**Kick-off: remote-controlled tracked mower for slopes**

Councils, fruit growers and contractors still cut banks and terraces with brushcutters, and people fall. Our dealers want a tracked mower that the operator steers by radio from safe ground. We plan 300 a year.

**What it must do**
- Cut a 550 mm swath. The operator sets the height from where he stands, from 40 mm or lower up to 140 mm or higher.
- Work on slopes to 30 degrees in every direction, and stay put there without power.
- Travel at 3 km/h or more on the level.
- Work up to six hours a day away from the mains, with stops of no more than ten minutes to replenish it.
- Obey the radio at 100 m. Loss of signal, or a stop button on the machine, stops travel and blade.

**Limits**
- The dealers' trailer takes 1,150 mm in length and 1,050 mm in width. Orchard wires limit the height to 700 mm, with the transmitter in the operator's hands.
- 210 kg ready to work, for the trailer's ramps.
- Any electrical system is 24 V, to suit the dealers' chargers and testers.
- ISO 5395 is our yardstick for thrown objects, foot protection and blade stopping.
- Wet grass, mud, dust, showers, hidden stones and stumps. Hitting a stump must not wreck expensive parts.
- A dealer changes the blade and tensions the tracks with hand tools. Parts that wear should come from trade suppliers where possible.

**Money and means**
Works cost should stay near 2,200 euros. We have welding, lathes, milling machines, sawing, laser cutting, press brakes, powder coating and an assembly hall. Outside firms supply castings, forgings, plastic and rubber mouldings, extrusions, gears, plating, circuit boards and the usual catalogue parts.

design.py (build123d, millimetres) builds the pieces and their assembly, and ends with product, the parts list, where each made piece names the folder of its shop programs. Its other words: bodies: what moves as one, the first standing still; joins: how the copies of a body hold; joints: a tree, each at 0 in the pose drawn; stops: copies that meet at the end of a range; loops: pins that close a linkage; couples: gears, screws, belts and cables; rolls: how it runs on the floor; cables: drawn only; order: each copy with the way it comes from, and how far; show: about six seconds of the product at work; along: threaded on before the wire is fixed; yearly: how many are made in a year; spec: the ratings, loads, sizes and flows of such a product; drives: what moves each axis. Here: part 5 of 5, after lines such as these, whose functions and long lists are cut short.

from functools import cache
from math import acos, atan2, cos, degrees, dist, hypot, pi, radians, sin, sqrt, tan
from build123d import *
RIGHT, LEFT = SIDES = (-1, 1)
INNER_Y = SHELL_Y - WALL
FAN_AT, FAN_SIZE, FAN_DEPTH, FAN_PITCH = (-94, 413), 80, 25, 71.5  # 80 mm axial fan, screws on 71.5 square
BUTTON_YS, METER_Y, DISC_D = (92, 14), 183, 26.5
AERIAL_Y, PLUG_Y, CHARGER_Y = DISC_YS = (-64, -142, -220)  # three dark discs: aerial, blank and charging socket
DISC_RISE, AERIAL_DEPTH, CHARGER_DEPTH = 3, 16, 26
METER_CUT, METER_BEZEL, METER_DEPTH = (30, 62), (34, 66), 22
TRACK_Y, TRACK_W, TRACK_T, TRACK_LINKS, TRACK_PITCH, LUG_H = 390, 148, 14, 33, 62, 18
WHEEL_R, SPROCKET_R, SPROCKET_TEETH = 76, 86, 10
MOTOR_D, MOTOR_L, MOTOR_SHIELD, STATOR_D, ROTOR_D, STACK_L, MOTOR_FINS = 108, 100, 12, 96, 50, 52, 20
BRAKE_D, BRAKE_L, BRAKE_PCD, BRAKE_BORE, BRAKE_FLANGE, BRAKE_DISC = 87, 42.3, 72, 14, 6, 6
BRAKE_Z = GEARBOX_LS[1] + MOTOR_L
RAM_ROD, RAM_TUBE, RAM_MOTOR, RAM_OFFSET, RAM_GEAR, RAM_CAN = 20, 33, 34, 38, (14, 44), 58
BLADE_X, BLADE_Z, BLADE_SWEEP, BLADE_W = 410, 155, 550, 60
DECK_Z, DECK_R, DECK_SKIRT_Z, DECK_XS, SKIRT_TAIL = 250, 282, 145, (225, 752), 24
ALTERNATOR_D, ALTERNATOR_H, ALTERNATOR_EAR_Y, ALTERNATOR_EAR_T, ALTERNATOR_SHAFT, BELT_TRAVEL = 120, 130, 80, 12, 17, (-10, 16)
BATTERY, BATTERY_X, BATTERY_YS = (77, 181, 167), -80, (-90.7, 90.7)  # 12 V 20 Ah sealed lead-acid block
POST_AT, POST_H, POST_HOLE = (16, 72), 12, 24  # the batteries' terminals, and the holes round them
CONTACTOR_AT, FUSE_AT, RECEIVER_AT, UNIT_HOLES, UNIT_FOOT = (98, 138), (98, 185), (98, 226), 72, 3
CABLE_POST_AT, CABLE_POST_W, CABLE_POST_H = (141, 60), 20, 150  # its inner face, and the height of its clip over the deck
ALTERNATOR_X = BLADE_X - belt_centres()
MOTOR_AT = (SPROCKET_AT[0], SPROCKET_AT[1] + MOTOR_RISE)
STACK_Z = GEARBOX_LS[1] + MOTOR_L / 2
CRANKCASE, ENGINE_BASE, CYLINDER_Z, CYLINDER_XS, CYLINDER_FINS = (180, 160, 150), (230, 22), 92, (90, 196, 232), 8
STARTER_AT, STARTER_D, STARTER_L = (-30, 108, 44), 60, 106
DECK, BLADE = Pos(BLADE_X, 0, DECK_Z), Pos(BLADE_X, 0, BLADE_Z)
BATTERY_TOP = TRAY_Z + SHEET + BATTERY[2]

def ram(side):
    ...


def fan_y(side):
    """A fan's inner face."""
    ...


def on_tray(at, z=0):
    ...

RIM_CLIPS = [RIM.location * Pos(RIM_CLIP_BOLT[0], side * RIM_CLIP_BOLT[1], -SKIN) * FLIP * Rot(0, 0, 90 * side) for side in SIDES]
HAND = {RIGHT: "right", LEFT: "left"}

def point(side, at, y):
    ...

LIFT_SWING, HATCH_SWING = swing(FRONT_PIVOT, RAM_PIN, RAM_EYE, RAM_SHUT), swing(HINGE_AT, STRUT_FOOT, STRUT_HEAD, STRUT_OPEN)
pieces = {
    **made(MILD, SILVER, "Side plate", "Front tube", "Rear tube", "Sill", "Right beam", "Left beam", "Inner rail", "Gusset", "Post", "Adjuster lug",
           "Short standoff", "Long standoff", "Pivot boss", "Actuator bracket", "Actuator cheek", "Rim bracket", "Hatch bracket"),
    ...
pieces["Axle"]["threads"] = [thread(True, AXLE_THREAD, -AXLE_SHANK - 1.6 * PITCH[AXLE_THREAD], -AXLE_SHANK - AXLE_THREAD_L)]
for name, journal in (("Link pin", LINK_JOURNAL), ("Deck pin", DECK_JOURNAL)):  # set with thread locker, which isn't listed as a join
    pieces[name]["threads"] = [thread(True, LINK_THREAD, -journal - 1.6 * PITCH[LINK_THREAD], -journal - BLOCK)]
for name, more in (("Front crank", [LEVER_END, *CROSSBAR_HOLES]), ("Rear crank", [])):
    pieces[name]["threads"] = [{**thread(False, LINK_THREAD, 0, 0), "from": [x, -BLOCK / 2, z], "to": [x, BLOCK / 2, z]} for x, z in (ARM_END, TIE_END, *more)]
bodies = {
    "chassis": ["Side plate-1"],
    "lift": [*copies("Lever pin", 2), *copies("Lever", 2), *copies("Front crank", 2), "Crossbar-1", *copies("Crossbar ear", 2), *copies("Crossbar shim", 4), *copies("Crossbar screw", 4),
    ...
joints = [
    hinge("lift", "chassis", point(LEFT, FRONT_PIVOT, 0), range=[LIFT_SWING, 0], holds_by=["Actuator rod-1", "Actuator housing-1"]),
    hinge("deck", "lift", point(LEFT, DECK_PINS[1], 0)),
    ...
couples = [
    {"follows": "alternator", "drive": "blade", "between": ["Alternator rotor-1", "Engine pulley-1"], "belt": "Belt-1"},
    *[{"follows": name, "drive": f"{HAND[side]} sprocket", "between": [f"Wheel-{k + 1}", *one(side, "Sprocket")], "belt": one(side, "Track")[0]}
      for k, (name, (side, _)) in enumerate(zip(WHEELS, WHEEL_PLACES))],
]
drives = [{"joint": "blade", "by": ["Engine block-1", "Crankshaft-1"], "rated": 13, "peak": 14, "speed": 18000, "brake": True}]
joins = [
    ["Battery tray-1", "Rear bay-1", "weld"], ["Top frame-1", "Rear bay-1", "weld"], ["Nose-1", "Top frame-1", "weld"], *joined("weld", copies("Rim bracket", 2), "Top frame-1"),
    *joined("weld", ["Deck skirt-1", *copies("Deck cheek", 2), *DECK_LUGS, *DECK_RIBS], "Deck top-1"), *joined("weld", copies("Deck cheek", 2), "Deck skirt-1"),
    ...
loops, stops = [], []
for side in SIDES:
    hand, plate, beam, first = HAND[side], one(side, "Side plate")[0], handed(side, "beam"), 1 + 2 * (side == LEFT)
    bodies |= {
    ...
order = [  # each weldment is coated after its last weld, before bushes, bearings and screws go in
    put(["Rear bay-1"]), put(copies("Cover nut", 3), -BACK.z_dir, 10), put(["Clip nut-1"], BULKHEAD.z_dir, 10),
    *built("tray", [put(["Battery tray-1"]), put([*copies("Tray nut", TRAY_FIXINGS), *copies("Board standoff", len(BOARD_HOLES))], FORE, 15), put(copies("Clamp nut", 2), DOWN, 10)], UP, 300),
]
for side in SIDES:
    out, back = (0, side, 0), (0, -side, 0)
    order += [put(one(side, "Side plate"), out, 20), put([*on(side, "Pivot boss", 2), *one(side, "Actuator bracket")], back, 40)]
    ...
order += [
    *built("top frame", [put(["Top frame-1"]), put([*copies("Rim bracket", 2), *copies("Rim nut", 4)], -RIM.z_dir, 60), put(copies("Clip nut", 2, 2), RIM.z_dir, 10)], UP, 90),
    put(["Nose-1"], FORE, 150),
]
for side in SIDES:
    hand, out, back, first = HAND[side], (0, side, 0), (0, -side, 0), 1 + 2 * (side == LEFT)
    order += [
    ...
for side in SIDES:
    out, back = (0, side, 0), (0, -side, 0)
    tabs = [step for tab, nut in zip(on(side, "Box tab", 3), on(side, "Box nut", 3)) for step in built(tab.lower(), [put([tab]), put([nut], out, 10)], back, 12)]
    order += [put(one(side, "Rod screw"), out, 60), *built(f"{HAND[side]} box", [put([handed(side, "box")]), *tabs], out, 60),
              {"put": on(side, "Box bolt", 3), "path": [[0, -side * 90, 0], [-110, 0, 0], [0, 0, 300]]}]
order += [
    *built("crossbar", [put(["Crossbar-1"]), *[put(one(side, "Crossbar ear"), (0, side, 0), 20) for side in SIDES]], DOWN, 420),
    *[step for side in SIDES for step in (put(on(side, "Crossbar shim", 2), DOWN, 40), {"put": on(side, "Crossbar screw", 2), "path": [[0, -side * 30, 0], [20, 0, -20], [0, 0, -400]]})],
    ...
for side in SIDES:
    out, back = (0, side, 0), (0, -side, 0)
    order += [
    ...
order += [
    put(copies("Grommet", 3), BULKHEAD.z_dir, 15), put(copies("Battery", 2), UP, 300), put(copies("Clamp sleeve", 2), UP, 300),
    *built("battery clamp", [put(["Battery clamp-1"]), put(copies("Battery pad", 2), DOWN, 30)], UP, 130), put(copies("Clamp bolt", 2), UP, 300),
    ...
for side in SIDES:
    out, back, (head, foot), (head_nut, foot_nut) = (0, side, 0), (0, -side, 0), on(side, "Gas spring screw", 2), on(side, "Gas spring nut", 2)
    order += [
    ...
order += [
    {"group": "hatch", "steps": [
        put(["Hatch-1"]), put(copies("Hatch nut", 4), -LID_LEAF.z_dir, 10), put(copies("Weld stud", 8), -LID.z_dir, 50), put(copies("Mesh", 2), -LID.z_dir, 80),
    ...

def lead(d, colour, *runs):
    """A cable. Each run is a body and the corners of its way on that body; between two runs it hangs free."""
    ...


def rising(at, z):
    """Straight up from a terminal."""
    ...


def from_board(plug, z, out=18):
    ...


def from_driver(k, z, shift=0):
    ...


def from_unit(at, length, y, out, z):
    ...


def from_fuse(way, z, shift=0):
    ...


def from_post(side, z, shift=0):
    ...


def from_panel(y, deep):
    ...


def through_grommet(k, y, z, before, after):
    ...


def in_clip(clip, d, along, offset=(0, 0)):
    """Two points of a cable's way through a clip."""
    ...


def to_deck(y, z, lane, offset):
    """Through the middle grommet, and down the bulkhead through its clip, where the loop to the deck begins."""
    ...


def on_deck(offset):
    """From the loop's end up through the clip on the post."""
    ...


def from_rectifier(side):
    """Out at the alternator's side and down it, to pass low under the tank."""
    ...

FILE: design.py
OVER_Z, RECTIFIER_Z, LOW_Z, TERMINAL_Z = DECK_Z + CABLE_POST_H + 30, DECK_Z + ALTERNATOR_H + 16, DECK_Z + 60, MOTOR_AT[1] + MOTOR_D / 2 + 15
LINK_AT, STARTER = (BATTERY_X + POST_AT[0], BATTERY_TOP + POST_H - 4), (DECK * Pos(*STARTER_AT)).position

# Supply rails
#   24 V   two 12 V 20 Ah batteries in series; their plus goes only to the fuse holder's feed (10 mm2)
#   24 V, 70 A, 140 A for 10 s   drive rail: from the 80 A fuse through the contactor to the motor driver (10 mm2)
#   28 V, 40 A   alternator and starter, on a 50 A fuse of their own (6 mm2): no blown fuse leaves the alternator on the board without the batteries
#   24 V, 10 A   board rail: from the 10 A fuse to the control board, and to the charging socket (2 x 1.25 mm2 each)
#   24 V, 3 A, 4.5 A while starting   switched rail: from the board rail through a 5 A fuse and the stop button, with a surge clamp; it feeds all relay coils, brakes, contactor, fans and meter
#   5 V, 0.5 A   from the board's converter on the switched rail: controller, receiver and, at 3.3 V, the tilt sensor
# Loads
#   track motors, 35 A, 70 A peak   driver's channels A and B, 3 x 4 mm2; their Hall sensors on the driver's inputs, 5 x 0.25 mm2
#   contactor coil, 0.3 A   relay K6, 2 x 0.34 mm2; a third core, from a resistor on the switched rail to the contactor's load stud, charges the driver before it closes
#   track brakes, 0.83 A each   relay K5, 2 x 0.34 mm2 each; without current they hold, and their levers free them for towing
#   lift actuators, 1.5 A each   reversing relays K1 and K2, 2 x 1 mm2 each; their end switches are inside
#   starter solenoid, 1.5 A, and the flywheel brake's solenoid, 0.7 A   relays K3 and K4, 3 x 0.34 mm2; when K4 drops, the brake closes and earths the ignition
#   starter, 30 A   from the alternator's plus post, and back through the engine's earth lead to its minus post (6 mm2), both well clear of the tank
#   fans, 0.1 A each, and voltmeter   switched rail, 2 x 0.25 mm2 each
#   start button   controller input; receiver and driver's set points   six-core leads to the controller; aerial   coaxial lead to the receiver
#   stop button   opens the switched rail: contactor and relays drop, so tracks, lift and engine stop
# Control
#   K6 closes a second after switching on and stays closed. To move off, the driver builds torque before K5 frees the brakes; to stop, it ramps down before they close
#   Speed changes by 0.5 m/s2 at most, also on loss of radio, which then drops all relays. The peak current is for turning: straight ahead both tracks are held to 65 N m
#   Beyond 35 degrees of tilt the controller only lets the mower creep; beyond 45 it drops all relays, which stops the blade
#   Nose uphill it acts at 38 degrees, short of tipping: it drops K4, which stops the blade, and lets the mower creep only back the way it came
# Plugs, ring terminals, the battery posts' insulating boots and the braided sleeve round the deck's three leads aren't drawn
cables = [
    lead(6.5, "red", ("chassis", *[point(side, LINK_AT, BATTERY_YS[1] - POST_AT[1] - 6) for side in SIDES])),
    lead(6.5, "red", ("chassis", *from_post(LEFT, 503), *from_fuse("battery", 503)[::-1])),
    lead(6.5, "red", ("chassis", *from_fuse("drive", 454), *from_unit(CONTACTOR_AT, 54, -13, 34, 454)[::-1])),
    lead(6.5, "red", ("chassis", *from_unit(CONTACTOR_AT, 54, 13, 34, 482), (-166, -100, 482), *from_driver(2, 482, 4)[::-1])),
    lead(6.5, "black", ("chassis", *from_post(RIGHT, 503), *from_driver(2, 503, -4)[::-1])),
    lead(4, "red", ("chassis", *from_board("supply", 473), *from_fuse("board", 473, -2)[::-1])),
    lead(4, "black", ("chassis", *from_board("supply", 500, 22), *from_post(RIGHT, 500, -3)[::-1])),
    lead(3.5, "black", ("chassis", *from_board("contactor", 469), *rising(on_tray((CONTACTOR_AT[0] + 27, CONTACTOR_AT[1]), 18).position, 469)[::-1])),
    lead(1.5, "red", ("chassis", *from_board("contactor", 476, 24), *from_unit(CONTACTOR_AT, 54, 13, 37, 476)[::-1])),
    lead(3, "red", ("chassis", *from_fuse("board", 491, 2), *from_panel(CHARGER_Y + 4, CHARGER_DEPTH)[::-1])),
    lead(3, "black", ("chassis", *from_post(RIGHT, 494, 0), *from_panel(CHARGER_Y - 4, CHARGER_DEPTH)[::-1])),
    lead(3.5, "black", ("chassis", *from_board("stop", 480), *from_panel(BUTTON_YS[0], 37)[::-1])),
    lead(3.5, "black", ("chassis", *from_board("start", 480), *from_panel(BUTTON_YS[1], 37)[::-1])),
    lead(3, "black", ("chassis", *from_board("meter", 475), *from_panel(METER_Y, METER_DEPTH)[::-1])),
    lead(4, "grey", ("chassis", *from_board("receiver", 488, 26), *from_unit(RECEIVER_AT, 48, -11, 16, 488)[::-1])),
    lead(4, "grey", ("chassis", *from_board("driver", 474), *from_driver(5, 474)[::-1])),
    lead(2.8, "grey", ("chassis", *from_unit(RECEIVER_AT, 48, 11, 16, 499), *from_panel(AERIAL_Y, AERIAL_DEPTH)[::-1])),
    lead(5, "red", ("chassis", *from_fuse("alternator", 497), (-100, 46, 497), *to_deck(6, 4, 40, (-2.6, 1.5))),
         ("deck", *on_deck((2.6, 1.5)), (ALTERNATOR_X, 12, OVER_Z), (ALTERNATOR_X, 12, RECTIFIER_Z))),
    lead(5, "black", ("chassis", *from_post(RIGHT, 497, 3), (-61, -40, 497), *to_deck(-6, 4, 40, (2.6, 1.5))),
         ("deck", *on_deck((-2.6, 1.5)), (ALTERNATOR_X, -12, OVER_Z), (ALTERNATOR_X, -12, RECTIFIER_Z))),
    lead(5, "black", ("chassis", *from_board("engine", 485), *to_deck(0, -5, 32, (0, -3))),
         ("deck", *on_deck((0, -3)), (220, 60, OVER_Z), (220, 70, 350), (310, 108, 350), (STARTER.X - STARTER_D / 2, STARTER.Y, 350))),
    lead(5, "red", ("deck", *from_rectifier(LEFT), (310, STARTER.Y, LOW_Z), (STARTER.X - STARTER_D / 2, STARTER.Y, LOW_Z))),
    lead(5, "black", ("deck", *from_rectifier(RIGHT), (290, -20, LOW_Z), (BLADE_X - CRANKCASE[0] / 2, -20, LOW_Z))),  # the engine's earth
]
for side, (phases, halls) in zip(SIDES, [(0, 1), (3, 4)]):
    hand, k, y = HAND[side], int(side == LEFT), side * (INNER_Y - STACK_Z - 20)
    over = lambda x, z: [(x, side * 20, z), (x, side * 190, z)] if side == LEFT else []  # across the batteries, from the driver on the right
    cables += [
        lead(9, "black", ("chassis", *from_driver(phases, 492), *over(-112, 492), *through_grommet(k, -side * 5, 1.5, 50, 60), *rising(Vector(MOTOR_AT[0] + 8, y, TERMINAL_Z), 492)[::-1])),
        lead(4.5, "grey", ("chassis", *from_driver(halls, 483), *over(-124, 483), *through_grommet(k, side * 1, -7, 50, 45), *rising(Vector(MOTOR_AT[0] - 12, y, TERMINAL_Z), 483)[::-1])),
        lead(4, "black", ("chassis", *from_board(f"{hand} brake", 495), (-98, side * 130, 495), *through_grommet(k, side * 3, 5.5, 40, 30),
                          *rising(Vector(MOTOR_AT[0] - 10, side * (INNER_Y - BRAKE_Z - 35), MOTOR_AT[1] + BRAKE_D / 2 - 1), 495)[::-1])),
        lead(5, "black", ("chassis", *from_board(f"{hand} actuator", 481), (-92, side * 110, 481), (-92, side * 205, 481), *through_grommet(k, side * 7.5, -1, 40, 60),
                          *in_clip(RIM_CLIPS[k], 5, (160 * side, -25 * side))),
             (f"{hand} actuator", *[(ram(side) * Pos(x, -side * 8, RAM_OFFSET)).position for x in (0, RAM_GEAR[0])])),
        lead(3, "black", ("chassis", *from_board(f"{hand} fan", 467, 12), (-151, side * 250, 467), *rising(Vector(point(side, (FAN_AT[0], FAN_AT[1] + FAN_SIZE / 2), fan_y(side) + FAN_DEPTH / 2)), 467)[::-1])),
    ]

product = {
    "name": "Tracked remote-controlled slope mower",
    "yearly": 300,
    "pieces": pieces, "bodies": bodies, "joins": joins, "joints": joints, "stops": stops, "loops": loops, "couples": couples, "drives": drives, "cables": cables, "order": order,
    "rolls": {"along": [1, 0, 0], "wheels": []},
    "show": [
        {"move": {"lift": LIFT_SWING, "blade": 1080}, "seconds": 2},
        {"move": {"roll": SPROCKET_TEETH * TRACK_PITCH, "right sprocket": 360, "left sprocket": 360, "blade": 3600}, "seconds": 3, "steady": True},
        {"move": {"lift": 0, "blade": 4320}, "seconds": 1.5},
    ],
    "spec": {
        "grams": 165000,
        # It works on slopes to 30 degrees. Nose uphill it tips at 42, with the deck down at 45; in the other directions at 54 or more
        "size": [1035, 930, None], "volts": 24,
        "work": [{"drive": f"{HAND[side]} ram", "by": "motor", "out": "lift", "travel": -LIFT_SWING, "newtons": 55000, "rated": 1500} for side in SIDES[:1]],
        "loads": [*[{"joint": f"{HAND[side]} sprocket", "newton_metres": 110} for side in SIDES], {"joint": "blade", "newton_metres": 14}],
    },
}
